Hello,

We're a young company that builds swimming robots for university labs and public aquaria, and we need the first units in users' hands this season. Please design a manta ray swimming robot: it beats two wide fins like the animal, and it can climb, dive and bank by radio command. We expect ten a year.

It works in the top metre of fresh-water pools, and every powered part that touches water should be rated IP67. It should reach 0.5 m/s and swim for 10 hours at its slowest beat. It must hang level in the water, and it must float up by itself if the power goes. A swimmer beside it must be able to stop all its drives in one movement.

One person carries it in a case, so keep it under 400 mm long, 700 mm across the level fins and 1 kg. People will grab it. Any steering surface other than the fins must take 30 N pressed down near its outer edge. A damaged fin must come off at the poolside with one hand tool.

Our storage rules cover 7.4 V lithium packs, so stay at that voltage. It should charge overnight from our 12 V supplies without being taken apart.

This is a middle-priced research tool. Cost matters, but early delivery and easy repair matter more. Our maker is a small prototype workshop. Tooling made for a single shape would never pay back at this volume, and one technician assembles everything with hand tools.

Regards

## Design

**What the water asks of a fin**

I start with the fins, because they set the drives, the battery and the width. The 700 mm limit would allow 280 mm of fin on each side of drives 140 mm apart. I take 240 mm, which gives 620 mm across.

A stroke of ±35° moves the middle of the fin through 2 × 120 × sin 35° = 138 mm. Swimming animals beat at a Strouhal number near 0.3, so 0.5 m/s asks for 0.3 × 0.5 / 0.138 = 1.1 Hz. I design for 1.2 Hz. That peaks at 2π × 1.2 × 35 = 264°/s.

For the torque I treat the fin as a rigid plate. With this outline, ½ρC·ω²·∫c·r³dr = 600 × 4.6² × 4.3e-5 = 0.55 N m. A standard-size waterproof servo gives 1.27 N m at stall, about 0.64 N m continuously and 330°/s unloaded, straight from 7.4 V. At 264°/s only about a fifth of the stall torque is left, 0.25 N m, so a rigid fin would beat more slowly. A fin that bends should need less; how fast it can beat at full stroke is to be tested.

A second servo could twist each fin to angle it on every stroke. It would add about 60 g and another wet joint per side. Instead I let the water do it: a stiff leading spar carries a 0.3 mm PVC film that lags behind and pushes aft on both strokes. That leaves one drive per fin.

The spar is clamped to a round 20 mm horn on the servo's spline, with no linkage and no outer bearing. An aluminium plate spreads the grip of four M2.5 screws. At 500 N each on a 7 mm radius, friction holds 4 × 500 × 0.3 × 0.007 = 4.2 N m against 1.27. Once creep in the ABS eases this, the screws bear 45 N each. The spar is ABS, printed flat so that its layers run to the tip. Where it first thins to 4 mm it is 34 mm wide, so stall gives about 1270 / (34 × 4² / 6) = 14 MPa. Farther out it tapers to just over 1 mm, so the outer fin is soft.

**Wet outside, dry middle**

The obvious layout is one dry hull. But this hull and head enclose about 1.2 litres, so the robot would have to weigh 1.2 kg to sink, and four turning shafts would need seals in the wall. I flood the head, flanks and stern instead. Only a 60 × 140 mm bay in the middle and a cell high in each flank stay dry. The IP67 servos sit in the water, and all they need through the wall is four leads that don't move.

Each lead is potted in a turned PVC bung with an O-ring. A printed keeper holds two bungs with one screw. The servo's plug passes through the 10.5 mm bore, so a servo comes out with its bung.

Hull, chin and lid are printed in PA12 powder, since no mould pays at ten a year. The skin is 1.3 mm thick. Printed nylon is porous and too rough for a seal, so hull and lid are sealed with epoxy primer, and the faces that meet the gasket and O-rings are milled or reamed. A 2.5 mm silicone cord lies in a 1.8 mm groove, which squeezes it by 28%. At 1 m depth the water presses the lid on with about 0.01 × 63 × 143 = 90 N. Its twelve screws are there for an even squeeze.

Air left in the flooded parts would spoil the trim. Their roofs rise to two 10 mm vents in the back, and each tail flap is open at its inner end. Four wells in the belly, 108 mm apart lengthwise and 100 mm across, hold stainless discs of 1.5 g weight in water. Eight are fitted. Moving them between wells levels the robot, and their number sets its lift.

**Ten hours and one pull**

Two 18650 cells give 7.4 V × 3.5 Ah = 26 Wh. Ten hours then allow 0.35 A in all; I estimate 0.34 A at 0.4 Hz. The foam-padded lid presses the pack up into a tray, whose posts also clamp the controller board. The board feeds the fin servos from the pack and the flap servos at 6 V, each through its own fuse. Each supply has its own kind of plug. A 170 MHz receiver, glued to the tray, takes the radio commands.

A switch through the wall would be one more seal. I use a magnet on a key, pushed into a blind tower in the lid. It closes a reed contact on the board, and pulling it cuts every supply. A sealed 12 V socket in the belly feeds a 0.5 A charger: 3.5 / 0.5 = 7 hours plus the final taper. A relief valve opens at 0.2 bar if the cells give off gas, and its core is taken out for charging.

**A tail that takes a hand**

The fins alone would steer left and right, but they can do little to hold the nose up or down. Two tail flaps, each with ±45° of travel, do that together and bank the robot when they move oppositely. The water asks little of them: at 0.5 m/s, 600 × 0.5² × 0.0053 = 0.8 N, or about 0.04 N m at the hinge. The micro servo gives 0.18 N m continuously.

The hand decides the bearing. A flap mounted straight on the servo would put 30 N × 54 mm = 1.6 N m on the servo's single ball bearing. So each flap has a fork on a 4.9 mm stainless pin, running in two acetal bushes in a side arm. The servo's horn only drives it through a slot, which also forgives 0.6 mm of misalignment. With the horn holding against the hand, the outer ear loads the pin with 95 N, 5.2 mm from the bush's middle: 494 / 11.6 = 43 MPa.

Servos and side arms could be screwed straight into the printed stern, but the technician would then work inside a narrow bay. I mount them on a milled aluminium cradle, closed by a cross bar, and the tail slides in as one unit. Two short screws hold its floor. Two long ones clamp it between belly and back, and ribs lead the load on to the dry bay.

**Putting it together**

The fin servos go on the chin and the tail is built on the bench. With both lying beside the hull, the leads are potted and the bungs pushed in. Chin and tail follow, then board and tray. All plugs but the battery's own go in before the battery, while fingers still have room. After the lid come the fins, each set on the spline tooth nearest to level at servo neutral, and then the trim weights. The leads have loops in head and flanks, so chin and tail can be drawn out again, and no cable crosses a moving joint.

**Against the brief**

- Length: met, 350 of 400 mm. Width: met, 620 of 700 mm with level fins.
- Mass: met by estimate. My budget was 700 g; the pieces add up to about 0.81 kg with leads, so I overran it, but it stays under 1 kg.
- Voltage: met, 7.4 V.
- Speed of 0.5 m/s, and climbing, diving and banking by radio: to be tested. A rigid fin would reach 1.0 Hz, not 1.1; if the bending one does no better, a faster servo is needed.
- Ten hours: to be tested, and only at 0.4 Hz. The spare 0.01 A won't outlast the cells' ageing: the pack must grow. At full stroke I expect about an hour and a half.
- IP67: the servos and the charging socket carry the rating; the depth sensor in the lid and the hull's seals are to be tested. The rating covers a short dip, not ten hours, so the servos' gear cases are packed with grease and the robot is rinsed and dried after each swim. If they leak in a ten-hour soak, they must become IP68.
- Level and floating: to be tested. I estimate only some 7 g of spare lift. Removing all eight discs adds 12 g; beyond that the flank cells must grow. The robot must go in level and be rocked to let the air out.
- Stop in one movement: pulling the key cuts every supply; how surely its magnet works the reed contact is to be tested.
- 30 N on a flap: the pin holds (316 yields near 200 MPa); the printed fork, side arm and stern are to be tested. Pressed 12 mm behind the hinge, 30 N makes 0.36 N m, just over the servo's 0.35 N m stall; at the edge's rear, 44 mm behind, it is 1.3 N m. The flap gives way and turns the servo back: missed until it has a slipping horn and a hard stop.
- Fin change: met. One M3 screw frees the fin with its horn.
- Overnight charging: the time is met by calculation. The lid stays shut, but the socket's cap and the valve's core have to be unscrewed each time. Whether that counts as taking apart must be asked of the buyer.
- Cost: not costed. Delivery this season: not shown; prices and lead times have to be got before release.

The spar's thin tip doesn't bear a hand. I accept that, as the brief exempts the fins from the 30 N and expects damaged ones to be changed; the spar's fatigue is to be worked out. The robot is lifted by its hull, and a spar with its film is a spare part.

design.py (build123d, millimetres) builds the pieces and their assembly, and ends with product, the parts list, where each made piece names the folder of its shop programs. Its other words: bodies: what moves as one, the first standing still; joins: how the copies of a body hold; joints: a tree, each at 0 in the pose drawn; holds_by: the pair that keeps a setting, or hand, or load; lifted: off the floor for this move; flexible: thin and springy; stops: copies that meet at the end of a range; cables: drawn only; order: each copy with the way it comes from, and how far; show: about six seconds of the product at work; comes_out: pulls right out; in_place: wound, tied or threaded where it sits; yearly: how many are made in a year; spec: the ratings, loads, sizes and flows of such a product; drives: what moves each axis; balances: it walks, flies, swims or balances. Part 1 of 2:

FILE: design.py
"""A swimming robot with two flapping film fins and two tail flaps. X is to starboard, Y forward, Z up."""

import functools
import math
from bisect import bisect
from itertools import accumulate

from build123d import *


SIDES = (-1, 1)  # left, right
LOW = (Align.CENTER, Align.CENTER, Align.MIN)
HIGH = (Align.CENTER, Align.CENTER, Align.MAX)

AXIS_Z = 16  # all four axes lie at this height above the belly
FIN_X, FLAP_Y = 70, 80
FIN_LIMIT, FIN_STROKE, FLAP_LIMIT = 60, 35, 45
FIN_POSE = {-1: 35, 1: 29}  # degrees above level
FLAP_POSE = {-1: 3, 1: -3}  # degrees, trailing edge up

# Skin. Hull: y, half width, belly, back, fullness of the back. Head: at the middle and at the sides.
HULL_ROWS = [(87, 61, 4, 30, 3), (97, 61, 2, 33, 3), (124, 61, 0, 39, 2.6), (150, 61, 0, 42, 2.4), (200, 61, 0, 45, 2.3),
             (250, 61, 0, 46, 2.3), (284, 61, 0, 45, 2.3), (304, 58, 0, 42, 2.3), (320, 50, 2, 36, 2.3), (330, 40, 5, 29, 2.3)]
HEAD_W, NOSE_Y, CHIN_Z, CROWN_Z = 180, (350, 336), (0, 2), (39, 31)
CHINE_Z, BELLY_FULLNESS, STERN_R = 12, 6, 6  # the flat belly
CREST_Y, HEAD_Y, HEAD_FULLNESS, HEAD_EDGE_R = 286, 291, 3, 7
WALL, THIN_WALL, PLAY = 1.3, 1.2, 0.3
EDGE = 0.3  # the chamfer on turned pieces
TRANSOM_Y, TRANSOM_R, STERN_BAY_W = 97, 2, 100
FLOOD_X, FLOOD_YS, FLOOD_D = 50, (180, 222), 5  # head, flanks and stern flood

# Screws and their holes
CLEAR_D, SINK_D = 2.9, 5.8  # for M2.5
INSERT_D, INSERT_L, INSERT_DEPTH, BOSS_D, COUNTERBORE_D = 3.5, 4, 6, 7.5, 5.2

# Dry bay, lid and gasket
BAY_Y, BAY_W, BAY_L, BAY_R = 206, 60, 140, 9
HATCH_LIP, RIM_T, RIM_OUT, LID_T, LID_WEB, LID_PILOT, LID_LAP, LID_PLAY = 1.5, 3.4, 5.6, 5, 2.5, 2, 10.5, 0.4
ROOF_RIB_PITCH, ROOF_RIB_Z = 18, 37
GASKET_D, GASKET_OUT, GROOVE_W, GROOVE_DEPTH = 2.5, 1.6, 3.4, 1.8  # a soft cord, squeezed by 28% between milled faces
LID_SCREW_OUT, LID_SCREW_PITCH = 6.8, 36
CORNER_OUT = (BAY_R + LID_SCREW_OUT) * math.cos(math.radians(45)) - BAY_R
LID_SCREWS = ([(s * (BAY_W / 2 + LID_SCREW_OUT), BAY_Y + k * LID_SCREW_PITCH) for s in SIDES for k in (-1, 0, 1)]
              + [(s * (BAY_W / 2 + CORNER_OUT), BAY_Y + t * (BAY_L / 2 + CORNER_OUT)) for s in SIDES for t in SIDES]
              + [(0, BAY_Y + s * (BAY_L / 2 + LID_SCREW_OUT)) for s in SIDES])
CHARGE_AT, SENSOR_AT, VALVE_AT = (-17.5, 154), (-9.5, 264), (9.5, 264)
PORTS = (CHARGE_AT, SENSOR_AT, VALVE_AT)
PORT_THREAD, PORT_PITCH, PORT_HEAD_D, PORT_BOSS_D, PORT_TOP = 8, 1, 13.6, 17.4, 8
PORT_THREAD_L, PORT_L, PORT_NUT, PORT_LEAD_Z = 9, 12, (13, 4), 14.5
WELL_D, WELL_DEPTH, PORT_RING, RING_SEAT_D, RING_SEAT_DEPTH = 14.4, 4, (8, 1.5), 11.8, 1.15

# The key is pushed into a blind tower in the lid; its knob stands in a dish for finger and thumb
KEY_AT, DISH, DISH_R, DISH_WALL = (10.5, 154.5), (32, 17, 5.5), 8, 1.4
KEY_D, KEY_L, KEY_KNOB, KEY_NECK, KEY_COLLAR = 7, 22, (8, 2), (5, 2), (10, 1.2)
KEY_RING, KEY_RING_AT, KEY_GROOVE_W = (4, 2), 4, 2.6
KEY_BORE, KEY_LEAD_IN, KEY_BLEED, KEY_BOSS, KEY_TOWER = 7.5, 0.6, (1.2, 0.6, 7), (12, 14), (10.4, 29.3)  # bleed: a slot that lets the water past the ring
MAGNET_D, MAGNET_H, MAGNET_SEAT_D, MAGNET_COVER = 4, 4, 4.2, 0.6

# Buoyancy: a dry cell high in each flank gives the spare lift; weights in four wells in the belly set lift, pitch and roll
CELL_YS, CELL_Z, CELL_WINDOW, CELL_WINDOW_YS = (169, 211), 14, (13, 16), (182, 199)
TRIM_WEIGHT, TRIM_WELL_D, TRIM_Z, TRIM_SLOT = (14, 1.5), 14.6, 12.5, (5, 8)  # a well takes six weights
TRIM_COUNTS = {147: 2, 255: 2}  # y of each pair of wells: the weights in each, in fresh water
TRIM_WELLS = [(s * FLOOD_X, y) for s in SIDES for y in TRIM_COUNTS]

# The roofs of head, flanks and stern rise to the dry bay's end walls. A vent there passes a bubble under 3 mm of water
VENT_D = 10
VENTS = [(0, BAY_Y + s * (BAY_L / 2 + WALL + PLAY + VENT_D / 2)) for s in SIDES]

# Each servo lead is potted in a bung; its plug passes through the bung's reamed bore in the wall
ENTRY_X, ENTRY_Z, ENTRY_D, ENTRY_L, ENTRY_BOSS_D, ENTRY_LEAD_IN = 16, 14.5, 10.5, 8, 14, 0.6
NOSE_NOTCH_D = 11.5  # lets the reamer reach the front bores, and the air out of a raised nose
BUNG_D, BUNG_L, BUNG_FLANGE, BUNG_NECK, BUNG_GROOVE, BUNG_GROOVE_AT = 10.4, 7, (13.5, 3), (8, 3), (8.2, 2), 3.5
BUNG_TOP = BUNG_FLANGE[1] + BUNG_NECK[1]
POT_D, POT_L, LEAD_D, LEAD_HOLE_D = 5, 11, 2.6, 2.8
KEEPER = (40, 13, 3)

# Battery, tray and board
BATTERY, BATTERY_R, BATTERY_Y = (37, 72, 19), 9, 209  # two 18650 cells side by side
PAD, PAD_R, PAD_FITTED, PAD_PITCH = (28, 12, 3), 4, 2, 50
BATTERY_Z = LID_WEB + PAD_FITTED
TRAY_T, TRAY_PLAY, TRAY_DEPTH, TRAY_SEAT_Z, TRAY_SPINE_W = 1.2, 0.5, 13, 22.8, 12
TRAY_OPENINGS = {-1: (183, 236), 1: (201, 236)}  # from y to y: finger room round the lid's plug and the receiver's
TRAY_Z = BATTERY_Z + BATTERY[2]
BOARD, BOARD_R, BOARD_Z, BOARD_HOLE_D = (52, 130, 1.6), 5, 34, 2.7
BOARD_SCREW_X, BOARD_SCREW_Y = 21.5, 41
BOARD_SCREWS = [(s * BOARD_SCREW_X, BATTERY_Y + t * BOARD_SCREW_Y) for s in SIDES for t in SIDES]
BOARD_RESTS = [(0, 155), (0, 266), (-16, 206), (16, 224)]
RECEIVER, RECEIVER_Y = (6, 28, 14), 187
CHARGER, CHARGER_X, CHARGER_Y = (5, 25, 17), -23.2, 184
PH, XH, VH = (2, 3.9, 4.5, 6, 8), (2.5, 4.9, 5.8, 7, 9.8), (3.96, 3.9, 8.5, 9.4, 15.5)  # JST series: pitch, ends, depth, height, mated height
VH_HOLE_D, VH_PIN_OFFSET = 1.7, 0.55
SOCKETS = {"left fin": (-18, 266, 0), "right fin": (18, 266, 180), "left flap": (-18, 146, 0), "right flap": (18, 146, 0),
           "receiver": (22, 222, 90), "lid": (-22, 209, 90), "battery": (0, 147, 0)}
# Each supply has a plug of its own series and number of ways, so that none fits another's socket
CONNECTORS = {"fin": (XH, 3), "flap": (PH, 3), "receiver": (PH, 4), "lid": (XH, 7), "battery": (VH, 3)}

# Fin servo: a standard-size case with lug holes on 48 x 10 and a 24-tooth spline
SERVO, SERVO_BOSS, SERVO_SHAFT = (41.8, 21, 38), (13, 2), (6, 24, 45, 3)  # shaft: diameter, teeth, height, thread
SERVO_LUG, SERVO_HOLES, SERVO_HOLE_D = (54, 19, 2.6, 28), (48, 10), 3.4  # lug: length, width, thickness, height
SERVO_Y = HEAD_Y + THIN_WALL + PLAY + SERVO[2]
SERVO_X = FIN_X + SERVO[1] / 2 - SERVO[0] / 2  # the middle of the case
LUG_Y = SERVO_Y - SERVO_LUG[3]
LUG_SCREWS = [(s * (SERVO_X + a * SERVO_HOLES[0] / 2), AXIS_Z + b * SERVO_HOLES[1] / 2) for s in SIDES for a in SIDES for b in SIDES]
RING_CORD, RING_FITTED = 1, 0.8  # shaft rings
POST_W, POST_L, POST_LEAD_IN, LUG_PILOT_D = 6.6, 9, 0.8, 2.3
INNER_POST_X, OUTER_POST_X = (SERVO_X + s * (SERVO[0] / 2 + PLAY) for s in SIDES)  # their faces beside the case
CHIN_REAR, CHIN_FRONT, CHIN_OUTER = (26.5, 299), (35, 337), (84.6, 316)  # three screws round each servo
CHIN_SCREWS, CHIN_SEAT_Z = [(s * x, y) for s in SIDES for x, y in (CHIN_REAR, CHIN_FRONT, CHIN_OUTER)], 11
OUTER_POST_Y = CHIN_OUTER[1] + BOSS_D / 3  # the outer post's front, in its screw's boss
RIB_T, CHIN_WEB_Z, HEAD_RIB_Z = 2, 13, 24  # the webs that tie the posts to these screws
STRUT_T, STRUT_Y, STRUT_Z = 2.6, 275.2, 26  # from the rear screw to the dry bay's corner; the air passes over it
HULL_LUG_SCREWS = [(s * (SERVO_X + SERVO_HOLES[0] / 2), AXIS_Z + SERVO_HOLES[1] / 2) for s in SIDES]  # the upper outer ones go into the hull
CHIN_LUG_SCREWS = [at for at in LUG_SCREWS if at not in HULL_LUG_SCREWS]
CORNER_WINDOW = (22, 320, 13)  # width, rear edge and top of the openings under the servos' front corners

# Servo arm, spar and film. The fin's u runs outward from the axis, its v forward from the root's front edge.
ARM_D, ARM_T, ARM_HUB_D, ARM_HUB_L, ARM_PCD = 20, 4, 11, 6.3, 14  # a round servo horn with four M2.5 holes
ARM_HOLES = [(a * ARM_PCD / 2 * math.cos(math.radians(45)), b * ARM_PCD / 2 * math.sin(math.radians(45))) for a in SIDES for b in SIDES]
ARM_Y = SERVO_Y - SERVO[2] - SERVO_BOSS[1] - RING_FITTED - ARM_HUB_L  # its rear face
RECESS_DEPTH, RECESS_PLAY, ROOT_D, ROOT_L, ROOT_TIP_D = 3, 0.1, 23.4, 7, 10
PLATE_D, PLATE_T, CLOSE_D, ARM_SCREW_ROOM_D = 21, 2, 2.7, 6.2  # the plate that clamps the root to the horn
FIN_Y = ARM_Y + RECESS_DEPTH
SCALLOP_D, SCALLOP_L, SCALLOP_RUN_OUT = 25, 20, 6  # in the flank, round the root; long enough to draw the fin off its spline
# Spar and film are made flat and drawn so; as it swims, the water bends them up and down
FILM_T, FILM_Z, FIN_SPAN, FIN_SWEEP, LEAD_U, LEAD_BOW, ROOT_CHORD, TIP_CHORD = 0.3, 8, 240, 40, 24, 17, 172, 3
FILM_CORNER, PLATE_FLAT = 10, FILM_Z - PLAY  # the film's corner is cut off over the horn, and the plate's top under the film
TIP_V = -(FIN_SPAN - LEAD_U) * math.tan(math.radians(FIN_SWEEP))
SPAR_T, SPAR_TIP_T = 4, 1
SPAR_CHORD, SPAR_BOW, SPAR_TIP_R, SPAR_U, SPAR_EVEN_L = 28, 16, 1, 11, 60  # under the film: it starts outboard of the plate, and tapers from 60 on
SPAR_END_U = 235  # the soft film stands out beyond it
KNEE_T, KNEE_L = 10, 24  # it thickens into the root

# Flap servo: a micro case with two lug holes 37 apart and a 24-tooth spline
MICRO, MICRO_BOSS, MICRO_SHAFT = (31, 15.2, 29.5), (11, 1.5), (6, 24, 35.5, 2.5)
MICRO_LUG, MICRO_HOLES, MICRO_HOLE_D, MICRO_LEAD_Z, MICRO_NOSE_R = (42.5, 9, 2, 23), 37, 2.4, 3, 7
SUPPORT_W, SUPPORT_TOP = 10, 29.5
MICRO_X, SUPPORT_SCREW_Y, SUPPORT_SEAT_Z, CROSS_HEAD_D, CROSS_PILOT_D = 2.5, 87, 24.6, 5.4, 1.7
MICRO_Y = FLAP_Y - MICRO[1] / 2 + MICRO[0] / 2
MICRO_LUG_X = MICRO_X + MICRO_LUG[3]
FRONT_LUG_Y, REAR_LUG_Y = MICRO_Y + MICRO_HOLES / 2, MICRO_Y - MICRO_HOLES / 2

# Stern cradle and cross bar
SEAT_Z, BAR_Z = AXIS_Z - MICRO[1] / 2, AXIS_Z + MICRO[1] / 2
CRADLE_W, CRADLE_T, CRADLE_Y0, CRADLE_Y1, CRADLE_R, CRADLE_LEAD, TONGUE_W = 86, 4, 83, 111, 4.5, 2, 24  # its floor
CRADLE_Z = SEAT_Z - CRADLE_T
CHEEK_X, CHEEK_L, CHEEK_TOP = 34.5, 6.6, 25
PILLAR_X, PILLAR_Y = 9.5, TRANSOM_Y + CHEEK_L
BAR_SCREWS, CRADLE_SCREWS = [(s * 14.5, 107.3) for s in SIDES], [(s * 30, 107) for s in SIDES]
# A long screw on each side clamps the cradle between belly and back, and ribs lead its load on to the dry bay
TIE_X, TIE_Y, TIE_Z, TIE_LEAD_IN, LUG_ACCESS_D = (CHEEK_X + CRADLE_W / 2) / 2, 107.5, 22, 0.6, 4.2
TIE_SCREWS = [(s * TIE_X, TIE_Y) for s in SIDES]
BELLY_RIB_Z, BACK_RIB_END = 11, (150, 36)
BAR_W, BAR_SIZE, BAR_WEB, BAR_CHAMFER = 65, 6, 2, 0.4
SIDE_SCREW_Y, SIDE_SCREW_ZS = TRANSOM_Y + CHEEK_L / 2, (AXIS_Z - 4, AXIS_Z + 4)
BAR_TAP_DEPTH = 7
TAB_T, TAB_Z, TAB_LEAD_IN = 5, AXIS_Z - 4, 0.6  # two tabs under the cross bar straddle the pillars and take the servos' front lugs
TAB_X = MICRO_LUG_X - TAB_T  # a tab's inner face
PILLAR_OUT_X = TAB_X - PLAY
FRONT_LUGS = [(s * MICRO_LUG_X, FRONT_LUG_Y, AXIS_Z) for s in SIDES]
DOWEL_D, DOWEL_L, DOWEL_ROOM = 2, 6, 0.8  # locates a side arm on its cheek

# The flap's fork and its pin turn in two bushes in the side arm. The horn's tip drives it in a slot, so a push on the flap bends nothing in the servo
HORN_HUB_D, HORN_HUB_L, HORN_T, HORN_TIP_D, HORN_L = 9.5, 5.2, 2.2, 5, 13
HORN_X = MICRO_X + MICRO[2] + MICRO_BOSS[1] + RING_FITTED + HORN_HUB_L  # its outer face
HORN_FLOAT, SLOT_W, SLOT_MOUTH, JAW_T, HORN_SCREW_ROOM = 0.6, 5.3, (2, 1), 3.3, (6.4, 1.5)  # the servo may lie 0.6 off the hinge line
EAR_R, EAR_T, EAR_ROOT_Y, FORK_L = 6.5, 4.5, 57, 12
BUSH_D, BUSH_BORE, BUSH_L, BUSH_FLANGE, BUSH_GRIP, END_PLAY = 7, 5, 4.5, (9, 0.8), 0.08, 0.3
EAR_X = HORN_X + HORN_FLOAT  # the fork's inner face
KNUCKLE_X, KNUCKLE_W = EAR_X + EAR_T + END_PLAY + BUSH_FLANGE[1], 9.5
KNUCKLE_OUT_X = KNUCKLE_X + KNUCKLE_W
FORK_OUT_X = KNUCKLE_OUT_X + BUSH_FLANGE[1] + END_PLAY + EAR_T
SIDE_ARM_H, SIDE_ARM_PLAY, SIDE_ARM_LAP = 16, 0.4, 2
ARM_OUT_X = STERN_BAY_W / 2 - SIDE_ARM_PLAY  # the side arm's root
PIN_D, PIN_TIP_D, PIN_GRIP = 4.9, 4, 0.06  # its knurled head has the bushes' size
PIN_X = EAR_X + HORN_SCREW_ROOM[1]
PIN_L, PIN_TIP_L = FORK_OUT_X - PIN_X, EAR_X + EAR_T + END_PLAY - PIN_X

# Flap: x, leading edge, run-out of the section behind the outline, half thickness
FLAP_ROWS = [(2, 63, -3, 10), (20, 63, -3, 9.8), (36, 63, -3, 9.2), (52, 64, -1, 8), (68, 67, 6, 6.3), (80, 70, 16, 4.7), (90, 74, 28, 3), (98, 77, 42, 1.5)]
FLAP_X0, FLAP_X1, FLAP_ROUND_X, FLAP_CHORD, FLAP_EDGE, FLAP_NOSE = 3.5, 96.5, 42, 77, 2.2, 6
# It is hollow, and wholly open at its inner end, to which its roof rises: no air stays in it
FLAP_WALL, FLAP_HOLLOW_X, FLAP_HOLLOW_CHORD = 1.1, 87, 0.9
FLAP_RIM = 2  # the least wall that joins its skins along the round corner
FLAP_STRUTS, FLAP_STRUT_D = [(x, y) for x in (7, 30, 53) for y in (24, 42)], 3  # between its skins
FLAP_FLOOD_AT, FLAP_FLOOD = (76, 47), (16, 5)  # a slot in the underside lets the water in at the far end


# ---------------------------------------------------------------- lofted skins

def section(x, y0, y1, z0, z1, n, mid, side):
    """The outline across X at x: y0 to y1 wide at height mid, z0 to z1 high, with fullness n (above, below). side keeps one half."""
    y, half, edges = (y0 + y1) / 2, (y1 - y0) / 2, []
    for high, power in zip((z1 - mid, z0 - mid), n):
        turns = [k * math.pi / 400 for k in range(401)]
        rise = [math.sin(t) ** (2 / power) if 0 < k < 400 else 0 for k, t in enumerate(turns)]
        fine = [Vector(x, y + half * math.copysign(abs(math.cos(t)) ** (2 / power), math.cos(t)), mid + high * r) for t, r in zip(turns, rise)]
        run = [0, *accumulate((b - a).length for a, b in zip(fine, fine[1:]))]
        spots = [(bisect(run, s := run[-1] * k / 16) - 1, s) for k in range(1, 16)]
        points = [fine[0], *(fine[i] + (fine[i + 1] - fine[i]) * ((s - run[i]) / (run[i + 1] - run[i])) for i, s in spots), fine[-1]]
        ways = [Vector(0, 0, way * high).normalized() * (run[-1] / 16) for way in (1, -1)]
        edges.append(Edge.make_spline(points, ways, parameters=list(range(17)), scale=False))
    return Wire([edges[side < 0], Edge.make_line((x, y0, mid), (x, y1, mid))] if side else edges)


def rounded(row, radius):
    """Rows that close an end with an edge of this radius."""
    x, y0, y1, z0, z1, n, mid = row
    steps = [(radius * (1 - math.sqrt(1 - f * f)), abs(radius) * (1 - f)) for f in (0.2, 0.4, 0.6, 0.8, 0.93, 1)]
    return [(x + dx, y0 + edge, y1 - edge, z0 + edge, z1 - edge, n, mid) for dx, edge in steps]


def even(flat, count=36):
    """Rows at even steps, on curves that pass through the given ones and never overshoot them."""
    steps = [math.hypot(b[0] - a[0], max(abs(v - u) for u, v in zip(a[1:5], b[1:5]))) for a, b in zip(flat, flat[1:])]
    rates = [[(v - u) / h for u, v in zip(a, b)] for a, b, h in zip(flat, flat[1:], steps)]
    slopes = [rates[0], *([2 * p * q / (p + q) if p * q > 0 else 0 for p, q in zip(a, b)] for a, b in zip(rates, rates[1:])), rates[-1]]
    out = []
    for i in range(count):
        s, k = i * sum(steps) / (count - 1), 0
        while k < len(steps) - 1 and s > steps[k]:
            s, k = s - steps[k], k + 1
        t, h = s / steps[k], steps[k]
        out.append([(1 + 2 * t) * (1 - t) ** 2 * a + t * (1 - t) ** 2 * h * p + t * t * (3 - 2 * t) * b + t * t * (t - 1) * h * q
                    for a, b, p, q in zip(flat[k], flat[k + 1], slopes[k], slopes[k + 1])])
    return out


def body(rows, wall, start, end, side=0, at=Plane.XY):
    """A smooth solid along X through rows, its ends rounded by start and end. With wall, the room inside it."""
    rows = [(x, y0 + wall, y1 - wall, z0 + wall, z1 - wall, n, mid) for x, y0, y1, z0, z1, n, mid in rows]
    first, last = (rows[0][0] + wall, *rows[0][1:]), (rows[-1][0] - wall, *rows[-1][1:])
    rows = [*rounded(first, start - wall), *rows[1:-1], *(rounded(last, wall - end)[::-1] if end else [last])]
    rows = even([(*r[:5], *r[5], r[6]) for r in rows])
    return Solid.make_loft([at * section(*r[:5], r[5:7], r[7] - side * bool(wall), side) for r in rows])


@functools.cache
def hull_skin(wall=0):
    rows = [(y, -half, half, belly, back, (n, BELLY_FULLNESS), CHINE_Z) for y, half, belly, back, n in HULL_ROWS]
    return body(rows, wall, STERN_R, 0, at=Plane((0, 0, 0), x_dir=(0, 1, 0), z_dir=(0, 0, 1)))


@functools.cache
def head_skin(side, wall=0):
    """The head above (1) or below (-1) the axes, from its rear wall forward."""
    rows = []
    for f in (k / 6 for k in range(-6, 7)):
        out = min(abs(f), 1 - 2 * HEAD_EDGE_R / HEAD_W)  # the edge's rounding takes over from the curve
        nose, chin, crown = (middle + (edge - middle) * out ** 2 for middle, edge in (NOSE_Y, CHIN_Z, CROWN_Z))
        rows.append((f * HEAD_W / 2, 2 * CREST_Y - nose, nose, chin, crown, (HEAD_FULLNESS, HEAD_FULLNESS), AXIS_Z))
    rear = Plane((0, HEAD_Y + THIN_WALL * bool(wall), 0), z_dir=(0, 1, 0))
    return body(rows, wall, HEAD_EDGE_R, HEAD_EDGE_R, side).split(rear, Keep.TOP)


def aerofoil(x, lead, trail, half, wall=0):
    """A flap's section at x about its hinge: a blunt nose, then a convex taper to a thin edge. With wall, the room inside it."""
    nose, reach = min(FLAP_NOSE, half), FLAP_HOLLOW_CHORD if wall else 1
    upper = [(lead - nose + (nose - wall) * math.cos(a), (half - wall) * math.sin(a)) for a in (0, math.pi / 6, math.pi / 3, math.pi / 2)]
    upper += [(lead - nose - (lead - nose - trail) * f * reach, FLAP_EDGE / 2 - wall + (half - FLAP_EDGE / 2) * (1 - (f * reach) ** 1.7)) for f in (0.12, 0.3, 0.52, 0.76, 1)]
    points = [Vector(x, y - FLAP_Y, z) for y, z in upper[:0:-1] + [(y, -z) for y, z in upper]]
    run = [-19, -15, -11, -7.4, -4.6, -2.7, -1.7, -0.85]
    return Wire([Edge.make_spline(points, parameters=[*run, 0, *(-r for r in run[::-1])]), Edge.make_line(points[-1], points[0])])


# ---------------------------------------------------------------- shared sketches and features

def slab(x, y, z, mode=Mode.ADD):
    """A box between these pairs of limits."""
    with Locations((sum(x) / 2, sum(y) / 2, sum(z) / 2)):
        Box(abs(x[1] - x[0]), abs(y[1] - y[0]), abs(z[1] - z[0]), mode=mode)


def bay_outline(out, z, band=0):
    """The dry bay's outline, grown by out, at height z; with band, a ring of that width about it."""
    with BuildSketch(Plane.XY.offset(z)) as outline:
        with Locations((0, BAY_Y)):
            RectangleRounded(BAY_W + 2 * out + band, BAY_L + 2 * out + band, BAY_R + out + band / 2)
            if band:
                RectangleRounded(BAY_W + 2 * out - band, BAY_L + 2 * out - band, BAY_R + out - band / 2, mode=Mode.SUBTRACT)
    return outline.sketch


def lever(plane, hub_d, tip_d, length):
    """A tapered arm along the plane's X, round at both ends."""
    lean = math.asin((hub_d - tip_d) / 2 / length)
    hub, tip = [(x + d / 2 * math.sin(lean), d / 2 * math.cos(lean)) for x, d in ((0, hub_d), (length, tip_d))]
    with BuildSketch(plane) as outline:
        with BuildLine():
            ThreePointArc(hub, (-hub_d / 2, 0), (hub[0], -hub[1]))
            Line((hub[0], -hub[1]), (tip[0], -tip[1]))
            ThreePointArc((tip[0], -tip[1]), (length + tip_d / 2, 0), tip)
            Line(tip, hub)
        make_face()
    return outline.sketch


def serration(z, shaft, play=0):
    """The teeth of a servo's output spline."""
    d, teeth = shaft[:2]
    with BuildSketch(Plane.XY.offset(z)) as outline:
        Polygon(*[Vector(d / 2 - 0.05 - 0.25 * (k % 2) + play, 0).rotate(Axis.Z, k * 180 / teeth) for k in range(2 * teeth)], align=None)
    return outline.sketch


def facing(origin, way, x_dir=None):
    """A place whose Z points this way."""
    return Location(Plane(origin, x_dir=x_dir, z_dir=way))


def countersunk(depth):
    """A hole for an ISO 10642 M2.5 screw, from the current place inward."""
    Cylinder(CLEAR_D / 2, depth, align=HIGH, mode=Mode.SUBTRACT)
    Cylinder(SINK_D / 2, 2, align=LOW, mode=Mode.SUBTRACT)
    Cone(CLEAR_D / 2, SINK_D / 2, (SINK_D - CLEAR_D) / 2, align=HIGH, mode=Mode.SUBTRACT)


UP, DOWN, AFT, FORE = (0, 0, 1), (0, 0, -1), (0, -1, 0), (0, 1, 0)
ENTRIES = [facing((s * ENTRY_X, BAY_Y + t * BAY_L / 2, ENTRY_Z), (0, t, 0)) for t in SIDES for s in SIDES]
KEEPERS = [facing((0, BAY_Y + t * (BAY_L / 2 + ENTRY_L + BUNG_FLANGE[1]), ENTRY_Z), (0, t, 0), (1, 0, 0)) for t in SIDES]
SINK_IN = 0.2  # countersunk heads lie this far under a printed face
CRADLE_SCREW_Z = 1.6


def rib(start, end, z, thickness):
    """An upright wall from one point of the plan to another, between two heights."""
    run = Vector(end) - Vector(start)
    with Locations(Plane((*start, z[0]), x_dir=run, z_dir=UP)):
        Box(run.length, thickness, z[1] - z[0], align=(Align.MIN, Align.CENTER, Align.MIN))


def scallops(wall, mode):
    """The hollows in the flanks round the fins' roots, grown by wall."""
    with Locations(*[facing((s * FIN_X, HEAD_Y - SCALLOP_L, AXIS_Z), FORE) for s in SIDES]):
        Cylinder(SCALLOP_D / 2 + wall, SCALLOP_L + THIN_WALL * bool(wall), align=LOW, mode=mode)
        Cone(SCALLOP_D / 3 + wall, SCALLOP_D / 2 + wall, SCALLOP_RUN_OUT + wall, align=HIGH, mode=mode)


# ---------------------------------------------------------------- hull, chin and lid

def make_hull(stock=0):
    """With stock, as it is printed before the seals' faces are machined."""
    with BuildPart() as framing:  # all that stands inside the skin
        extrude(bay_outline(WALL / 2, 0, WALL), 50)
        extrude(bay_outline(RIM_OUT, -1), 1 + LID_T + RIM_T)
        extrude(bay_outline(LID_LAP + LID_PLAY + WALL, -1), 1 + LID_T + THIN_WALL)
        with Locations(*LID_SCREWS):
            Cylinder(BOSS_D / 2, CELL_Z - WALL / 2, align=LOW)
        for side in SIDES:
            slab((side * (BAY_W + WALL) / 2, side * 65), (CELL_YS[0] - WALL, CELL_YS[1] + WALL), (CELL_Z - WALL, 50))
            slab((side * (BAY_W / 2 + WALL), side * 65), CELL_YS, (CELL_Z, 50), Mode.SUBTRACT)
            slab((side * MICRO_LUG_X, side * CHEEK_X), (CRADLE_Y1, CRADLE_Y1 + 2), (0, SEAT_Z))  # the cradle's stops
        with BuildSketch(Plane.YZ):  # the cells open into the bay
            with Locations(*[(y, CELL_Z) for y in CELL_WINDOW_YS]):
                RectangleRounded(*CELL_WINDOW, 3, align=(Align.CENTER, Align.MIN))
        extrude(amount=BAY_W / 2 + 2 * WALL, both=True, mode=Mode.SUBTRACT)
        with Locations((0, BAY_Y, ROOF_RIB_Z)), GridLocations(0, ROOF_RIB_PITCH, 1, 7):  # against the water's pressure
            Box(BAY_W + WALL, THIN_WALL, 13, align=LOW)
        with Locations(*[(x, y, -1) for x, y in TRIM_WELLS]):
            Cylinder(TRIM_WELL_D / 2 + THIN_WALL, 1 + TRIM_Z + THIN_WALL, align=LOW)
            Cylinder(BOSS_D / 2, 1 + TRIM_Z + INSERT_L + 1, align=LOW)
        with Locations(*[(x, y, TRIM_Z) for x, y in TRIM_WELLS]):  # the wells vent into the flanks
            Box(TRIM_SLOT[0], TRIM_WELL_D + 3 * THIN_WALL, TRIM_SLOT[1], align=HIGH, mode=Mode.SUBTRACT)
        with Locations(*ENTRIES):
            Cylinder(ENTRY_BOSS_D / 2, ENTRY_L, align=LOW)
        with Locations(*KEEPERS):
            Cylinder(BOSS_D / 2, ENTRY_L + BUNG_FLANGE[1] - WALL / 2, align=HIGH)
        with Locations(*[(x, y, BOARD_Z) for x, y in BOARD_SCREWS]):
            Cylinder(BOSS_D / 2, 16, align=LOW)
        with Locations(*[(x, y, BOARD_Z) for x, y in BOARD_RESTS]):
            Cylinder(2, 16, align=LOW)
        with Locations(*[(x, y, AXIS_Z - 2) for x, y in CHIN_SCREWS]):
            Cylinder(BOSS_D / 2, 36, align=LOW)
        for side in SIDES:
            rib(*[(side * x, y) for x, y in (CHIN_REAR, CHIN_FRONT)], (HEAD_RIB_Z, 50), WALL)
            rib(*[(side * CHIN_REAR[0], y) for y in (STRUT_Y, CHIN_REAR[1])], (LID_T, STRUT_Z), STRUT_T)
            with BuildSketch(Plane.YZ.offset(side * OUTER_POST_X)):  # the upper half of the outer post
                Polygon((LUG_Y + POST_LEAD_IN, AXIS_Z), (LUG_Y + POST_LEAD_IN, AXIS_Z - 1), (OUTER_POST_Y, AXIS_Z - 1), (OUTER_POST_Y, 50), (LUG_Y, 50), (LUG_Y, AXIS_Z + POST_LEAD_IN), align=None)
            extrude(amount=2 * POST_W, dir=(side, 0, 0))
        scallops(WALL, Mode.ADD)
        slab((-65, 65), (FLAP_Y, TRANSOM_Y + WALL), (-1, 50))
        slab((-CRADLE_W / 2, CRADLE_W / 2), (TRANSOM_Y, CRADLE_Y1 + 2), (-1, CRADLE_Z))
        with Locations(*[(x, y, TIE_Z) for x, y in TIE_SCREWS]):
            Cone(BOSS_D / 2 - TIE_LEAD_IN, BOSS_D / 2, TIE_LEAD_IN, align=LOW)
            with Locations((0, 0, TIE_LEAD_IN)):
                Cylinder(BOSS_D / 2, 25, align=LOW)
        for side in SIDES:
            rib((side * TIE_X, CRADLE_Y1 + PLAY + RIB_T / 2), (side * (BAY_W / 2 + CORNER_OUT), BAY_Y - BAY_L / 2 - CORNER_OUT), (-1, BELLY_RIB_Z), RIB_T)
            with BuildSketch(Plane.YZ.offset(side * TIE_X)):
                Polygon((TRANSOM_Y, CHEEK_TOP + 2 * PLAY), (TIE_Y, CHEEK_TOP + 2 * PLAY), (TIE_Y, TIE_Z + 1), (TIE_Y + BOSS_D, TIE_Z + 1), BACK_RIB_END,
                        (BACK_RIB_END[0], 50), (TRANSOM_Y, 50), align=None)
            extrude(amount=WALL / 2, both=True)
    with BuildPart() as hull:
        add(hull_skin())
        slab((-65, 65), (HEAD_Y, 360), (-5, AXIS_Z), Mode.SUBTRACT)
        add(head_skin(1))
        add(hull_skin(WALL) - framing.part, mode=Mode.SUBTRACT)
        add(head_skin(1, WALL) - framing.part, mode=Mode.SUBTRACT)
        scallops(0, Mode.SUBTRACT)
        # Stern bay
        half, wide = STERN_BAY_W / 2, KNUCKLE_OUT_X + SIDE_ARM_PLAY
        with BuildSketch(Plane.XY.offset(-5)):
            corners = [(wide, FLAP_Y), (wide, FLAP_Y + EAR_R), (half, TRANSOM_Y)]
            Polygon(*corners, *[(-x, y) for x, y in corners[::-1]], align=None)
        extrude(amount=55, mode=Mode.SUBTRACT)
        with BuildSketch(Plane.XZ.offset(-TRANSOM_Y)), Locations((0, CRADLE_Z)):
            for width, top in ((STERN_BAY_W, CHEEK_TOP), (BAR_W + 2 * PLAY, BAR_Z + BAR_SIZE)):
                RectangleRounded(width, top + PLAY - CRADLE_Z, TRANSOM_R, align=(Align.CENTER, Align.MIN))
        extrude(amount=-2 * WALL, mode=Mode.SUBTRACT)
        slab((-CRADLE_W / 2 - PLAY, CRADLE_W / 2 + PLAY), (FLAP_Y, CRADLE_Y1 + PLAY), (CRADLE_Z, SEAT_Z + 1), Mode.SUBTRACT)
        with Locations(*[facing((x, y, CRADLE_SCREW_Z), DOWN) for x, y in CRADLE_SCREWS + TIE_SCREWS]):
            countersunk(CRADLE_Z)
        # Hatch, lid seat and gasket groove
        extrude(bay_outline(LID_LAP + LID_PLAY, -1), 1 + LID_T - stock, mode=Mode.SUBTRACT)
        extrude(bay_outline(-HATCH_LIP, 0), LID_T + RIM_T + 1, mode=Mode.SUBTRACT)
        extrude(bay_outline(GASKET_OUT, LID_T - stock, GROOVE_W - 2 * stock), GROOVE_DEPTH, mode=Mode.SUBTRACT)
        # Wells, inserts and the bungs' bores
        with Locations(*[(x, y, TRIM_Z) for x, y in TRIM_WELLS]):
            Cylinder(TRIM_WELL_D / 2, TRIM_Z + 1, align=HIGH, mode=Mode.SUBTRACT)
        with Locations(*[place * Pos(0, 0, stock) for place in INSERTS]):
            Cylinder(INSERT_D / 2, INSERT_DEPTH + stock, align=HIGH, mode=Mode.SUBTRACT)
        with Locations(*BUNGS):
            Cylinder(ENTRY_D / 2 - stock, ENTRY_L + 1, align=HIGH, mode=Mode.SUBTRACT)
            Cone(ENTRY_D / 2 - stock, ENTRY_D / 2 + ENTRY_LEAD_IN - stock, 2 * ENTRY_LEAD_IN, align=HIGH, mode=Mode.SUBTRACT)
        with Locations(*[facing((s * ENTRY_X, SERVO_Y, ENTRY_Z), FORE) for s in SIDES]):
            Cylinder(NOSE_NOTCH_D / 2, NOSE_Y[0] - SERVO_Y + 5, align=LOW, mode=Mode.SUBTRACT)
        # Water in, air out
        with Locations(*[(s * FLOOD_X, y, 0) for s in SIDES for y in FLOOD_YS]):
            Cylinder(FLOOD_D / 2, 8, mode=Mode.SUBTRACT)
        with Locations(*[(x, y, BOARD_Z) for x, y in VENTS]):
            Cylinder(VENT_D / 2, 16, align=LOW, mode=Mode.SUBTRACT)
        add(servo_rooms(), mode=Mode.SUBTRACT)
        with Locations(*[facing((x, LUG_Y, z), AFT) for x, z in HULL_LUG_SCREWS]):
            Cylinder(LUG_PILOT_D / 2, POST_L - 1, align=HIGH, mode=Mode.SUBTRACT)
    return hull.part


@functools.cache
def servo_rooms():
    """The room that the fin servos take in the head, with the openings behind their shafts and outer screws."""
    lug_z = (AXIS_Z - SERVO_LUG[1] / 2 - PLAY, AXIS_Z + SERVO_LUG[1] / 2 + PLAY)
    with BuildPart() as rooms:
        for side in SIDES:
            with BuildSketch(Plane.XZ.offset(-SERVO_Y - PLAY)):
                with Locations((side * SERVO_X, AXIS_Z)):
                    RectangleRounded(SERVO[0] + 2 * PLAY, SERVO[1] + 2 * PLAY, 2)
            extrude(amount=SERVO[2] + 2 * PLAY)
            slab((side * (SERVO_X - SERVO_LUG[0] / 2 - PLAY), side * (SERVO_X + SERVO_LUG[0] / 2 + PLAY)), (HEAD_Y + THIN_WALL, LUG_Y), lug_z)
            with BuildSketch(Plane.XZ.offset(-HEAD_Y - 2)):
                with Locations((side * FIN_X, AXIS_Z)):
                    Circle(SERVO_BOSS[0] / 2 + 0.5)
                with Locations((side * (SERVO_X + SERVO_HOLES[0] / 2), AXIS_Z)):
                    SlotCenterToCenter(SERVO_HOLES[1] + 2, 6.4, rotation=90)
            extrude(amount=3)
    return rooms.part


def make_chin():
    """The head's underside, on which both fin servos are mounted. It closes the head to a box"""
    posts = [(s * (INNER_POST_X - POST_W), s * INNER_POST_X) for s in SIDES]
    with BuildPart() as framing:
        with Locations(*[(x, y, -1) for x, y in CHIN_SCREWS]):
            Cylinder(BOSS_D / 2 + 0.4, AXIS_Z + 2, align=LOW)
        for x in posts:
            slab(x, (LUG_Y, LUG_Y + POST_L), (-1, AXIS_Z + 1))
        slab((-95, 95), (LUG_Y + 3, LUG_Y + 3 + WALL), (-1, SEAT_Z + 1))  # the beam between the servos
        for side in SIDES:  # the inner post stands in a web between two screws; the outer one is one with the side wall and its screw's boss
            slab((side * CHIN_REAR[0], side * INNER_POST_X), (LUG_Y - 1, LUG_Y + 3 + WALL), (-1, AXIS_Z + 1))
            slab((side * (INNER_POST_X - RIB_T), side * INNER_POST_X), (LUG_Y, CHIN_FRONT[1]), (-1, CHIN_WEB_Z))
            slab((side * OUTER_POST_X, side * 95), (LUG_Y, OUTER_POST_Y), (-1, AXIS_Z + 1))
    with BuildPart() as chin:
        add(head_skin(-1))
        add(head_skin(-1, WALL) - framing.part, mode=Mode.SUBTRACT)
        for x in posts:
            slab(x, (LUG_Y, LUG_Y + POST_L), (AXIS_Z - 1, AXIS_Z + SERVO_LUG[1] / 2))
        add(servo_rooms(), mode=Mode.SUBTRACT)
        slab((SCALLOP_D / 2 - FIN_X, FIN_X - SCALLOP_D / 2), (HEAD_Y - 1, HEAD_Y + 2 * THIN_WALL), (AXIS_Z - SERVO[1] / 2, AXIS_Z + 1), Mode.SUBTRACT)
        width, rear, top = CORNER_WINDOW
        for side in SIDES:
            with BuildSketch(Plane.XY.offset(-1)):
                with Locations((side * (SERVO_X + SERVO[0] / 2 - width / 2), rear)):
                    RectangleRounded(width, 40, 3, align=(Align.CENTER, Align.MIN))
            extrude(amount=top + 1, mode=Mode.SUBTRACT)
        with Locations(*[facing((x, LUG_Y, z), AFT) for x, z in CHIN_LUG_SCREWS]):
            Cylinder(LUG_PILOT_D / 2, POST_L - 1, align=HIGH, mode=Mode.SUBTRACT)
        with Locations(*[(x, y, CHIN_SEAT_Z) for x, y in CHIN_SCREWS]):
            Cylinder(CLEAR_D / 2, AXIS_Z, align=LOW, mode=Mode.SUBTRACT)
            Cylinder(COUNTERBORE_D / 2, AXIS_Z, align=HIGH, mode=Mode.SUBTRACT)
    return chin.part


def make_lid(stock=0):
    """The belly hatch: a stiff rim round a thin web, with the key's dish and the wells for charging socket, depth sensor and relief valve.
    With stock, as it is printed before the seals' faces are machined"""
    dish_w, dish_l, dish_depth = DISH
    bore = KEY_BORE / 2 - stock
    with BuildPart() as lid:
        extrude(bay_outline(LID_LAP, -1), 1 + LID_T + stock)
        add(hull_skin(), mode=Mode.INTERSECT)
        extrude(bay_outline(-HATCH_LIP - LID_PLAY, LID_T), LID_PILOT)
        extrude(bay_outline(-HATCH_LIP - LID_PLAY - THIN_WALL, LID_WEB), LID_T + LID_PILOT, mode=Mode.SUBTRACT)
        with Locations((CHARGER_X - CHARGER[0] / 2, CHARGER_Y, LID_WEB)):  # the charger's rest
            Box(RIB_T, CHARGER[1], CHARGER[2] / 2, align=(Align.MAX, Align.CENTER, Align.MIN))
        with Locations(*[(x, y, LID_WEB) for x, y in PORTS]):
            Cylinder(PORT_BOSS_D / 2, PORT_TOP - LID_WEB, align=LOW)
        with BuildSketch(Plane((*KEY_AT, LID_WEB))):
            RectangleRounded(dish_w + 2 * DISH_WALL, dish_l + 2 * DISH_WALL, DISH_R + DISH_WALL)
        extrude(amount=dish_depth + DISH_WALL - LID_WEB)
        with Locations((*KEY_AT, dish_depth)):
            for d, top in (KEY_BOSS, KEY_TOWER):
                Cylinder(d / 2, top - dish_depth, align=LOW)
        with Locations(*[(x, y, WELL_DEPTH - stock) for x, y in PORTS]):
            Cylinder(WELL_D / 2, WELL_DEPTH + 1, align=HIGH, mode=Mode.SUBTRACT)
            Cylinder(RING_SEAT_D / 2 - stock, RING_SEAT_DEPTH, align=LOW, mode=Mode.SUBTRACT)
            Cylinder((PORT_THREAD + LID_PLAY) / 2, PORT_TOP, align=LOW, mode=Mode.SUBTRACT)
        with BuildSketch(Plane((*KEY_AT, -1))):
            RectangleRounded(dish_w, dish_l, DISH_R)
        extrude(amount=1 + dish_depth, mode=Mode.SUBTRACT)
        with Locations((*KEY_AT, dish_depth)):  # blind: the key's tower is open to the water only
            Cylinder(bore, KEY_TOWER[1] - dish_depth - WALL, align=LOW, mode=Mode.SUBTRACT)
            Cone(KEY_BORE / 2 + KEY_LEAD_IN, bore, 2 * KEY_LEAD_IN, align=LOW, mode=Mode.SUBTRACT)
            Box(KEY_BLEED[0], KEY_BORE / 2 + KEY_BLEED[1], KEY_BLEED[2], align=(Align.CENTER, Align.MIN, Align.MIN), mode=Mode.SUBTRACT)
        with Locations(*[facing((x, y, SINK_IN), DOWN) for x, y in LID_SCREWS]):
            countersunk(LID_T + stock)
    return lid.part


def make_gasket():
    """A ring of round cord, as it lies in the hull's groove."""
    with BuildPart() as gasket:
        with BuildSketch(Plane.XZ.offset(-BAY_Y)):
            with Locations((BAY_W / 2 + GASKET_OUT, 0)):
                Circle(GASKET_D / 2)
        sweep(path=bay_outline(GASKET_OUT, 0).wire())
    return gasket.part


def make_pad():
    with BuildPart() as pad:
        with BuildSketch():
            RectangleRounded(*PAD[:2], PAD_R)
        extrude(amount=PAD[2])
    return pad.part


def make_trim_weight():
    """1.5 g in water. Weights are added or taken out from outside until the robot hangs level and just floats"""
    with BuildPart() as weight:
        with BuildSketch():
            Circle(TRIM_WEIGHT[0] / 2)
            Circle(CLEAR_D / 2, mode=Mode.SUBTRACT)
        extrude(amount=TRIM_WEIGHT[1])
    return weight.part


def make_key():
    """Pushed home, it is held by its ring and its magnet closes the reed contact; one pull on its knob, and all drives are dead"""
    r, knob, neck, collar, groove = (d / 2 for d in (KEY_D, KEY_KNOB[0], KEY_NECK[0], KEY_COLLAR[0], KEY_RING[0]))
    under, near, far = -KEY_COLLAR[1] - KEY_NECK[1], KEY_RING_AT - KEY_GROOVE_W / 2, KEY_RING_AT + KEY_GROOVE_W / 2
    with BuildPart() as key:
        with BuildSketch(Plane.XZ):
            Polygon((0, under - KEY_KNOB[1]), (knob, under - KEY_KNOB[1]), (knob, under), (neck, under), (neck, -KEY_COLLAR[1]), (collar, -KEY_COLLAR[1]), (collar, 0),
                    (r, 0), (r, near), (groove, near), (groove, far), (r, far), (r, KEY_L - EDGE), (r - EDGE, KEY_L), (0, KEY_L), align=None)
        revolve(axis=Axis.Z)
        with Locations((0, 0, KEY_L)):
            Cylinder(MAGNET_SEAT_D / 2, MAGNET_H + MAGNET_COVER, align=HIGH, mode=Mode.SUBTRACT)
    return key.part


def make_bung():
    """Carries one servo's lead through the wall. The water presses it onto its flange.
    In its cup the cores are bared and soldered solid, so that no water runs along the strands; the resin stays soft and eases the lead's bend"""
    r, (flange_d, flange_t), (groove_d, groove_w), neck = BUNG_D / 2, BUNG_FLANGE, BUNG_GROOVE, BUNG_NECK[0] / 2
    near, far = groove_w / 2 - BUNG_GROOVE_AT, -groove_w / 2 - BUNG_GROOVE_AT
    with BuildPart() as bung:
        with BuildSketch(Plane.XZ):
            Polygon((0, -BUNG_L), (r - EDGE, -BUNG_L), (r, EDGE - BUNG_L), (r, far), (groove_d / 2, far), (groove_d / 2, near), (r, near), (r, 0),
                    (flange_d / 2, 0), (flange_d / 2, flange_t), (neck, flange_t), (neck, BUNG_TOP - EDGE), (neck - EDGE, BUNG_TOP), (0, BUNG_TOP), align=None)
        revolve(axis=Axis.Z)
        with Locations((0, 0, BUNG_TOP)):
            CounterBoreHole(LEAD_HOLE_D / 2, POT_D / 2, POT_L)
    return bung.part


def make_keeper():
    """Holds two bungs in with one screw. Its forks lie round their necks, so that it can't turn"""
    with BuildPart() as keeper:
        with BuildSketch():
            RectangleRounded(*KEEPER[:2], 1.5)
            Circle(CLEAR_D / 2, mode=Mode.SUBTRACT)
            with Locations(*[(s * 1.5 * ENTRY_X, 0) for s in SIDES]):
                SlotCenterToCenter(ENTRY_X, BUNG_NECK[0] + 2 * PLAY, mode=Mode.SUBTRACT)
        extrude(amount=KEEPER[2])
    return keeper.part

# ---------------------------------------------------------------- inside the dry bay

def make_tray():
    """Holds the battery from above and by its corners; its four posts clamp the board. With the battery lifted out, its sides are open to the plugs."""
    width, length = (size + 2 * TRAY_PLAY for size in BATTERY[:2])
    with BuildPart() as tray:
        with BuildSketch(Plane.XY.offset(TRAY_Z - TRAY_DEPTH)):
            with Locations((0, BATTERY_Y)):
                RectangleRounded(width + 2 * TRAY_T, length + 2 * TRAY_T, 2)
        extrude(amount=TRAY_DEPTH + TRAY_T)
        with Locations((0, BATTERY_Y, TRAY_SEAT_Z)), GridLocations(0, 2 * BOARD_SCREW_Y, 1, 2):
            Box(2 * BOARD_SCREW_X + BOSS_D, BOSS_D, 3, align=LOW)
        slab((-width / 2, width / 2), (BATTERY_Y - BOARD_SCREW_Y, BATTERY_Y + BOARD_SCREW_Y), (TRAY_Z, TRAY_Z + TRAY_T))
        with Locations(*[(x, y, TRAY_SEAT_Z) for x, y in BOARD_SCREWS]):
            Cylinder(2.8, BOARD_Z - BOARD[2] - TRAY_SEAT_Z, align=LOW)
            Cylinder(CLEAR_D / 2, BOARD_Z, align=LOW, mode=Mode.SUBTRACT)
        with Locations((0, BATTERY_Y, TRAY_Z)):
            Box(width, length, TRAY_DEPTH, align=HIGH, mode=Mode.SUBTRACT)
            Box(14, length + 2 * TRAY_T, TRAY_DEPTH, align=HIGH, mode=Mode.SUBTRACT)  # for the battery's lead and a finger
        for side, ends in TRAY_OPENINGS.items():
            with BuildSketch():
                with Locations((side * (TRAY_SPINE_W + width) / 2, sum(ends) / 2)):
                    RectangleRounded(width, ends[1] - ends[0], 4)
            extrude(amount=BOARD_Z, mode=Mode.SUBTRACT)
        slab((-THIN_WALL, THIN_WALL), (BATTERY_Y - BOARD_SCREW_Y, BATTERY_Y + BOARD_SCREW_Y), (TRAY_Z, TRAY_Z + TRAY_T + 2.5))  # stiffens the spine
    return tray.part


BOARD_AT = Location((0, BAY_Y, BOARD_Z), (0, 180, 0))  # its parts face the hatch


def on_board(x, y):
    return -x, y - BAY_Y


def make_board():
    with BuildPart() as board:
        with BuildSketch():
            RectangleRounded(*BOARD[:2], BOARD_R)
            with Locations(*[on_board(*at) for at in BOARD_SCREWS]):
                Circle(BOARD_HOLE_D / 2, mode=Mode.SUBTRACT)
            with Locations(on_board(*SOCKETS["battery"][:2])), Locations((0, VH_PIN_OFFSET)), GridLocations(VH[0], 0, 3, 1):
                Circle(VH_HOLE_D / 2, mode=Mode.SUBTRACT)
        extrude(amount=BOARD[2])
    return board.part


def make_socket(series, ways):
    pitch, ends, depth, height, _ = series
    with BuildPart() as socket:
        Box((ways - 1) * pitch + ends, depth, height, align=LOW)
        add(make_plug(series, ways, 0), mode=Mode.SUBTRACT)
    return socket.part


def make_plug(series, ways, grip=0.04):
    pitch, ends, depth, _, mated = series
    with BuildPart() as plug:
        with Locations((0, 0, 2)):
            Box((ways - 1) * pitch + ends - 1.6 + grip, depth - 1.6, mated - 2, align=LOW)
        with Locations((0, depth / 2 - 0.4, 3)), GridLocations((ways - 1) * pitch, 0, 2, 1):
            Box(1, 0.8, mated - 3, align=LOW)  # keys
    return plug.part


def make_battery():
    with BuildPart() as battery:
        Box(*BATTERY, align=LOW)
        fillet(battery.edges().filter_by(Axis.Y), BATTERY_R)
    return battery.part


def make_module(size):
    """A bought board in its shrink sleeve."""
    with BuildPart() as module:
        Box(*size)
        fillet(module.edges().filter_by(Axis.X), 1.5)
    return module.part


def make_bulkhead(kind):
    """An M8 x 1 bulkhead fitting: the depth sensor, the relief valve, or the charging socket, which is drawn in one with its screw cap"""
    with BuildPart() as fitting:
        Cylinder(PORT_HEAD_D / 2, 1.2, align=HIGH)
        with BuildSketch(Plane.XY.offset(-1.2)):
            RegularPolygon(4, 6, major_radius=False)
        extrude(amount=-2.5)
        Cylinder(PORT_THREAD / 2, PORT_THREAD_L, align=LOW)
        Cylinder(3.2, PORT_L, align=LOW)
        with Locations((0, 0, -3.7)):
            if kind == "sensor":
                Cylinder(1.6, 1.5, align=LOW, mode=Mode.SUBTRACT)
            elif kind == "valve":  # the gap round its poppet
                Cylinder(3, 1.5, align=LOW, mode=Mode.SUBTRACT)
                Cylinder(2.4, 1.5, align=LOW)
            else:
                Box(6, 1, 1, align=LOW, mode=Mode.SUBTRACT)
    return fitting.part


def make_potting(d, length, hole_d=0):
    with BuildPart() as potting:
        Cylinder(d / 2, length, align=HIGH)
        if hole_d:
            Hole(hole_d / 2)
    return potting.part


# ---------------------------------------------------------------- servos

def make_servo_case(size, boss, shaft, lug, holes, hole_d, nose_r):
    """A three-part waterproof case. The shaft stands on Z, and the case reaches toward -X."""
    length, width, height = size
    middle = (width - length) / 2
    with BuildPart() as case:
        with BuildSketch() as plan:
            with Locations((middle, 0)):
                Rectangle(length, width)
            fillet(plan.vertices().group_by(Axis.X)[0], 2)
            fillet(plan.vertices().group_by(Axis.X)[-1], nose_r)
        extrude(amount=height)
        for z in (6, lug[3] - 2):  # seams
            extrude(Pos(0, 0, z) * (plan.sketch - offset(plan.sketch, -0.3, mode=Mode.PRIVATE)), 0.4, mode=Mode.SUBTRACT)
        with BuildSketch(Plane.XY.offset(lug[3])):
            with Locations((middle, 0)):
                RectangleRounded(lug[0], lug[1], 2)
                with Locations(*holes):
                    Circle(hole_d / 2, mode=Mode.SUBTRACT)
        extrude(amount=lug[2])
        Cylinder(boss[0] / 2, height + boss[1], align=LOW)
        with Locations(facing((width / 2 - length, 0, MICRO_LEAD_Z), (-1, 0, 0))):
            Cylinder(2.2, 1.5, align=LOW)  # the lead's grommet
        with Locations((0, 0, height + boss[1])):
            Cylinder(shaft[0] / 2 + 0.03, 8, align=HIGH, mode=Mode.SUBTRACT)
    return case.part


def make_servo_shaft(size, boss, shaft):
    top = size[2] + boss[1]
    with BuildPart() as output:
        with Locations((0, 0, top - 8)):
            Cylinder(shaft[0] / 2, 8 + RING_FITTED, align=LOW)
        extrude(serration(top + RING_FITTED, shaft), shaft[2] - top - RING_FITTED)
        with Locations((0, 0, shaft[2])):
            Hole(shaft[3] / 2, 7)
    return output.part


def make_fin_servo():
    holes = [(a * SERVO_HOLES[0] / 2, b * SERVO_HOLES[1] / 2) for a in SIDES for b in SIDES]
    return make_servo_case(SERVO, SERVO_BOSS, SERVO_SHAFT, SERVO_LUG, holes, SERVO_HOLE_D, 2)


def make_flap_servo():
    return make_servo_case(MICRO, MICRO_BOSS, MICRO_SHAFT, MICRO_LUG, [(a * MICRO_HOLES / 2, 0) for a in SIDES], MICRO_HOLE_D, MICRO_NOSE_R)


def make_servo_horn(size, boss, shaft, hub_d, hub_l, outline, thickness, holes, hole_d):
    """A splined horn with this outline, placed as on its servo."""
    seat = size[2] + boss[1] + RING_FITTED
    with BuildPart() as horn:
        with Locations((0, 0, seat)):
            Cylinder(hub_d / 2, hub_l - thickness, align=LOW)
        extrude(Pos(0, 0, seat + hub_l - thickness) * outline, thickness)
        extrude(serration(seat, shaft, 0.01), shaft[2] - seat, mode=Mode.SUBTRACT)
        with Locations((0, 0, seat + hub_l)):
            Hole(shaft[3] / 2 + 0.1, hub_l)
            with Locations(*holes):
                Hole(hole_d / 2, thickness)
    return horn.part


def make_servo_arm():
    return make_servo_horn(SERVO, SERVO_BOSS, SERVO_SHAFT, ARM_HUB_D, ARM_HUB_L, Circle(ARM_D / 2), ARM_T, ARM_HOLES, 2.5)


def make_horn():
    outline = lever(Plane.XY, HORN_HUB_D, HORN_TIP_D, HORN_L)
    return make_servo_horn(MICRO, MICRO_BOSS, MICRO_SHAFT, HORN_HUB_D, HORN_HUB_L, outline, HORN_T, [(HORN_L - 4, 0), (HORN_L, 0)], 1.5)


# ---------------------------------------------------------------- fins

ALONG_SPAR = Vector(1, 0, 0).rotate(Axis.Z, -FIN_SWEEP)


def fin_plan(chord, bow=0):
    """The outline from the root along the bowed leading edge to the tip, and back to this chord at the root."""
    lead, tip, heel, root = (LEAD_U, 0), (FIN_SPAN, TIP_V), (FIN_SPAN, TIP_V - TIP_CHORD), (0, -chord)
    with BuildSketch() as plan:
        with BuildLine():
            Polyline(root, (0, -FILM_CORNER), (FILM_CORNER, 0), lead)
            SagittaArc(lead, tip, LEAD_BOW)
            Line(tip, heel)
            if bow:
                SagittaArc(root, heel, bow)
            else:
                Line(root, heel)
        make_face()
    return plan.sketch


def make_film():
    """The same for both fins: the left one is turned over."""
    with BuildPart() as film:
        extrude(fin_plan(ROOT_CHORD), FILM_T, dir=UP)
    return film.part


def make_spar(side=1):
    length = math.hypot(FIN_SPAN - LEAD_U, TIP_V) + TIP_CHORD
    with BuildPart() as spar:
        with BuildSketch(Plane.XY.offset(FILM_Z)) as plan:
            add(fin_plan(SPAR_CHORD, SPAR_BOW))
            with Locations((SPAR_U, 0)):
                Rectangle(SPAR_END_U - SPAR_U, 2 * FIN_SPAN, align=(Align.MIN, Align.CENTER), mode=Mode.INTERSECT)
            fillet(plan.vertices().sort_by(Axis.X)[-2:], SPAR_TIP_R)
        extrude(amount=KNEE_T, dir=DOWN)
        with BuildSketch(Plane((LEAD_U, 0, FILM_Z), x_dir=ALONG_SPAR, z_dir=ALONG_SPAR.cross(Vector(UP)))):  # knee and taper
            Polygon((0, -KNEE_T), (0, -2 * KNEE_T), (length, -2 * KNEE_T), (length, -SPAR_TIP_T), (SPAR_EVEN_L, -SPAR_T), (KNEE_L, -SPAR_T), align=None)
        extrude(amount=2 * SPAR_CHORD, both=True, mode=Mode.SUBTRACT)
        # The root, whose recess seats on the servo arm
        extrude(lever(Plane.XZ, ROOT_D, ROOT_TIP_D, LEAD_U - ROOT_TIP_D / 2), ROOT_L)
        split(bisect_by=Plane.XY.offset(FILM_Z), keep=Keep.BOTTOM)
        with Locations(Plane.XZ):
            Cylinder(ARM_D / 2 + RECESS_PLAY, RECESS_DEPTH, align=LOW, mode=Mode.SUBTRACT)
            Cylinder(ARM_SCREW_ROOM_D / 2, ROOT_L, align=LOW, mode=Mode.SUBTRACT)
            with Locations(*ARM_HOLES):
                Cylinder(CLOSE_D / 2, ROOT_L, align=LOW, mode=Mode.SUBTRACT)
        if side < 0:
            mirror(about=Plane.YZ, mode=Mode.REPLACE)
    return spar.part


def make_root_plate():
    """Spreads the four screws' grip over the spar's root; its flat lies under the film."""
    with BuildPart() as plate:
        with BuildSketch():
            Circle(PLATE_D / 2)
            split(bisect_by=Plane.XZ.offset(-PLATE_FLAT), keep=Keep.TOP)
            Circle(ARM_SCREW_ROOM_D / 2, mode=Mode.SUBTRACT)
            with Locations(*ARM_HOLES):
                Circle(CLOSE_D / 2, mode=Mode.SUBTRACT)
        extrude(amount=PLATE_T)
    return plate.part


# ---------------------------------------------------------------- tail

def make_cradle():
    """Seats both flap servos and carries the side arms. Its cheeks run forward between the hull's belly and back."""
    with BuildPart() as cradle:
        with BuildSketch(Plane.XY.offset(CRADLE_Z)) as floor:
            with Locations((0, CRADLE_Y0)):
                Rectangle(TONGUE_W, CRADLE_Y1 - CRADLE_Y0, align=(Align.CENTER, Align.MIN))
            with Locations((0, TRANSOM_Y)):
                Rectangle(CRADLE_W, CRADLE_Y1 - TRANSOM_Y, align=(Align.CENTER, Align.MIN))
            fillet([v for v in floor.vertices() if abs(v.Y - TRANSOM_Y) < 0.01 and abs(v.X) < CHEEK_X], CRADLE_R)
        extrude(amount=CRADLE_T)
        for side in SIDES:
            slab((side * CHEEK_X, side * CRADLE_W / 2), (TRANSOM_Y, PILLAR_Y), (SEAT_Z, CHEEK_TOP))
            slab((side * CHEEK_X, side * CRADLE_W / 2), (PILLAR_Y, CRADLE_Y1), (SEAT_Z, TIE_Z))
            slab((side * PILLAR_X, side * PILLAR_OUT_X), (PILLAR_Y, CRADLE_Y1), (SEAT_Z, BAR_Z))
        front = cradle.edges().filter_by(Axis.Z).group_by(Axis.Y)[-1].group_by(Axis.X)
        chamfer(front[0] + front[-1], CRADLE_LEAD)  # lead-in to the hull
        with Locations(*[(x, y, TIE_Z) for x, y in TIE_SCREWS]):
            Hole(CLEAR_D / 2)
        with Locations(*[(x, y, SEAT_Z) for x, y in [(0, SUPPORT_SCREW_Y), *CRADLE_SCREWS]]):
            Hole(1.25, CRADLE_T)
        with Locations(*[(x, y, BAR_Z) for x, y in BAR_SCREWS]):
            Hole(1.25, BAR_TAP_DEPTH)
            Hole(1.025, BAR_TAP_DEPTH + 2)
        for side in SIDES:
            with Locations(*[facing((side * CRADLE_W / 2, SIDE_SCREW_Y, z), (side, 0, 0)) for z in SIDE_SCREW_ZS]):
                Hole(1.25, CRADLE_W / 2 - CHEEK_X)
            with Locations(DOWELS[side]):
                Hole(DOWEL_D / 2, CRADLE_W / 2 - CHEEK_X)
            with Locations(facing((side * CRADLE_W / 2, FRONT_LUG_Y, AXIS_Z), (side, 0, 0))):  # the way to the front lug's screw
                Hole(LUG_ACCESS_D / 2, CRADLE_W / 2 - CHEEK_X)
    return cradle.part
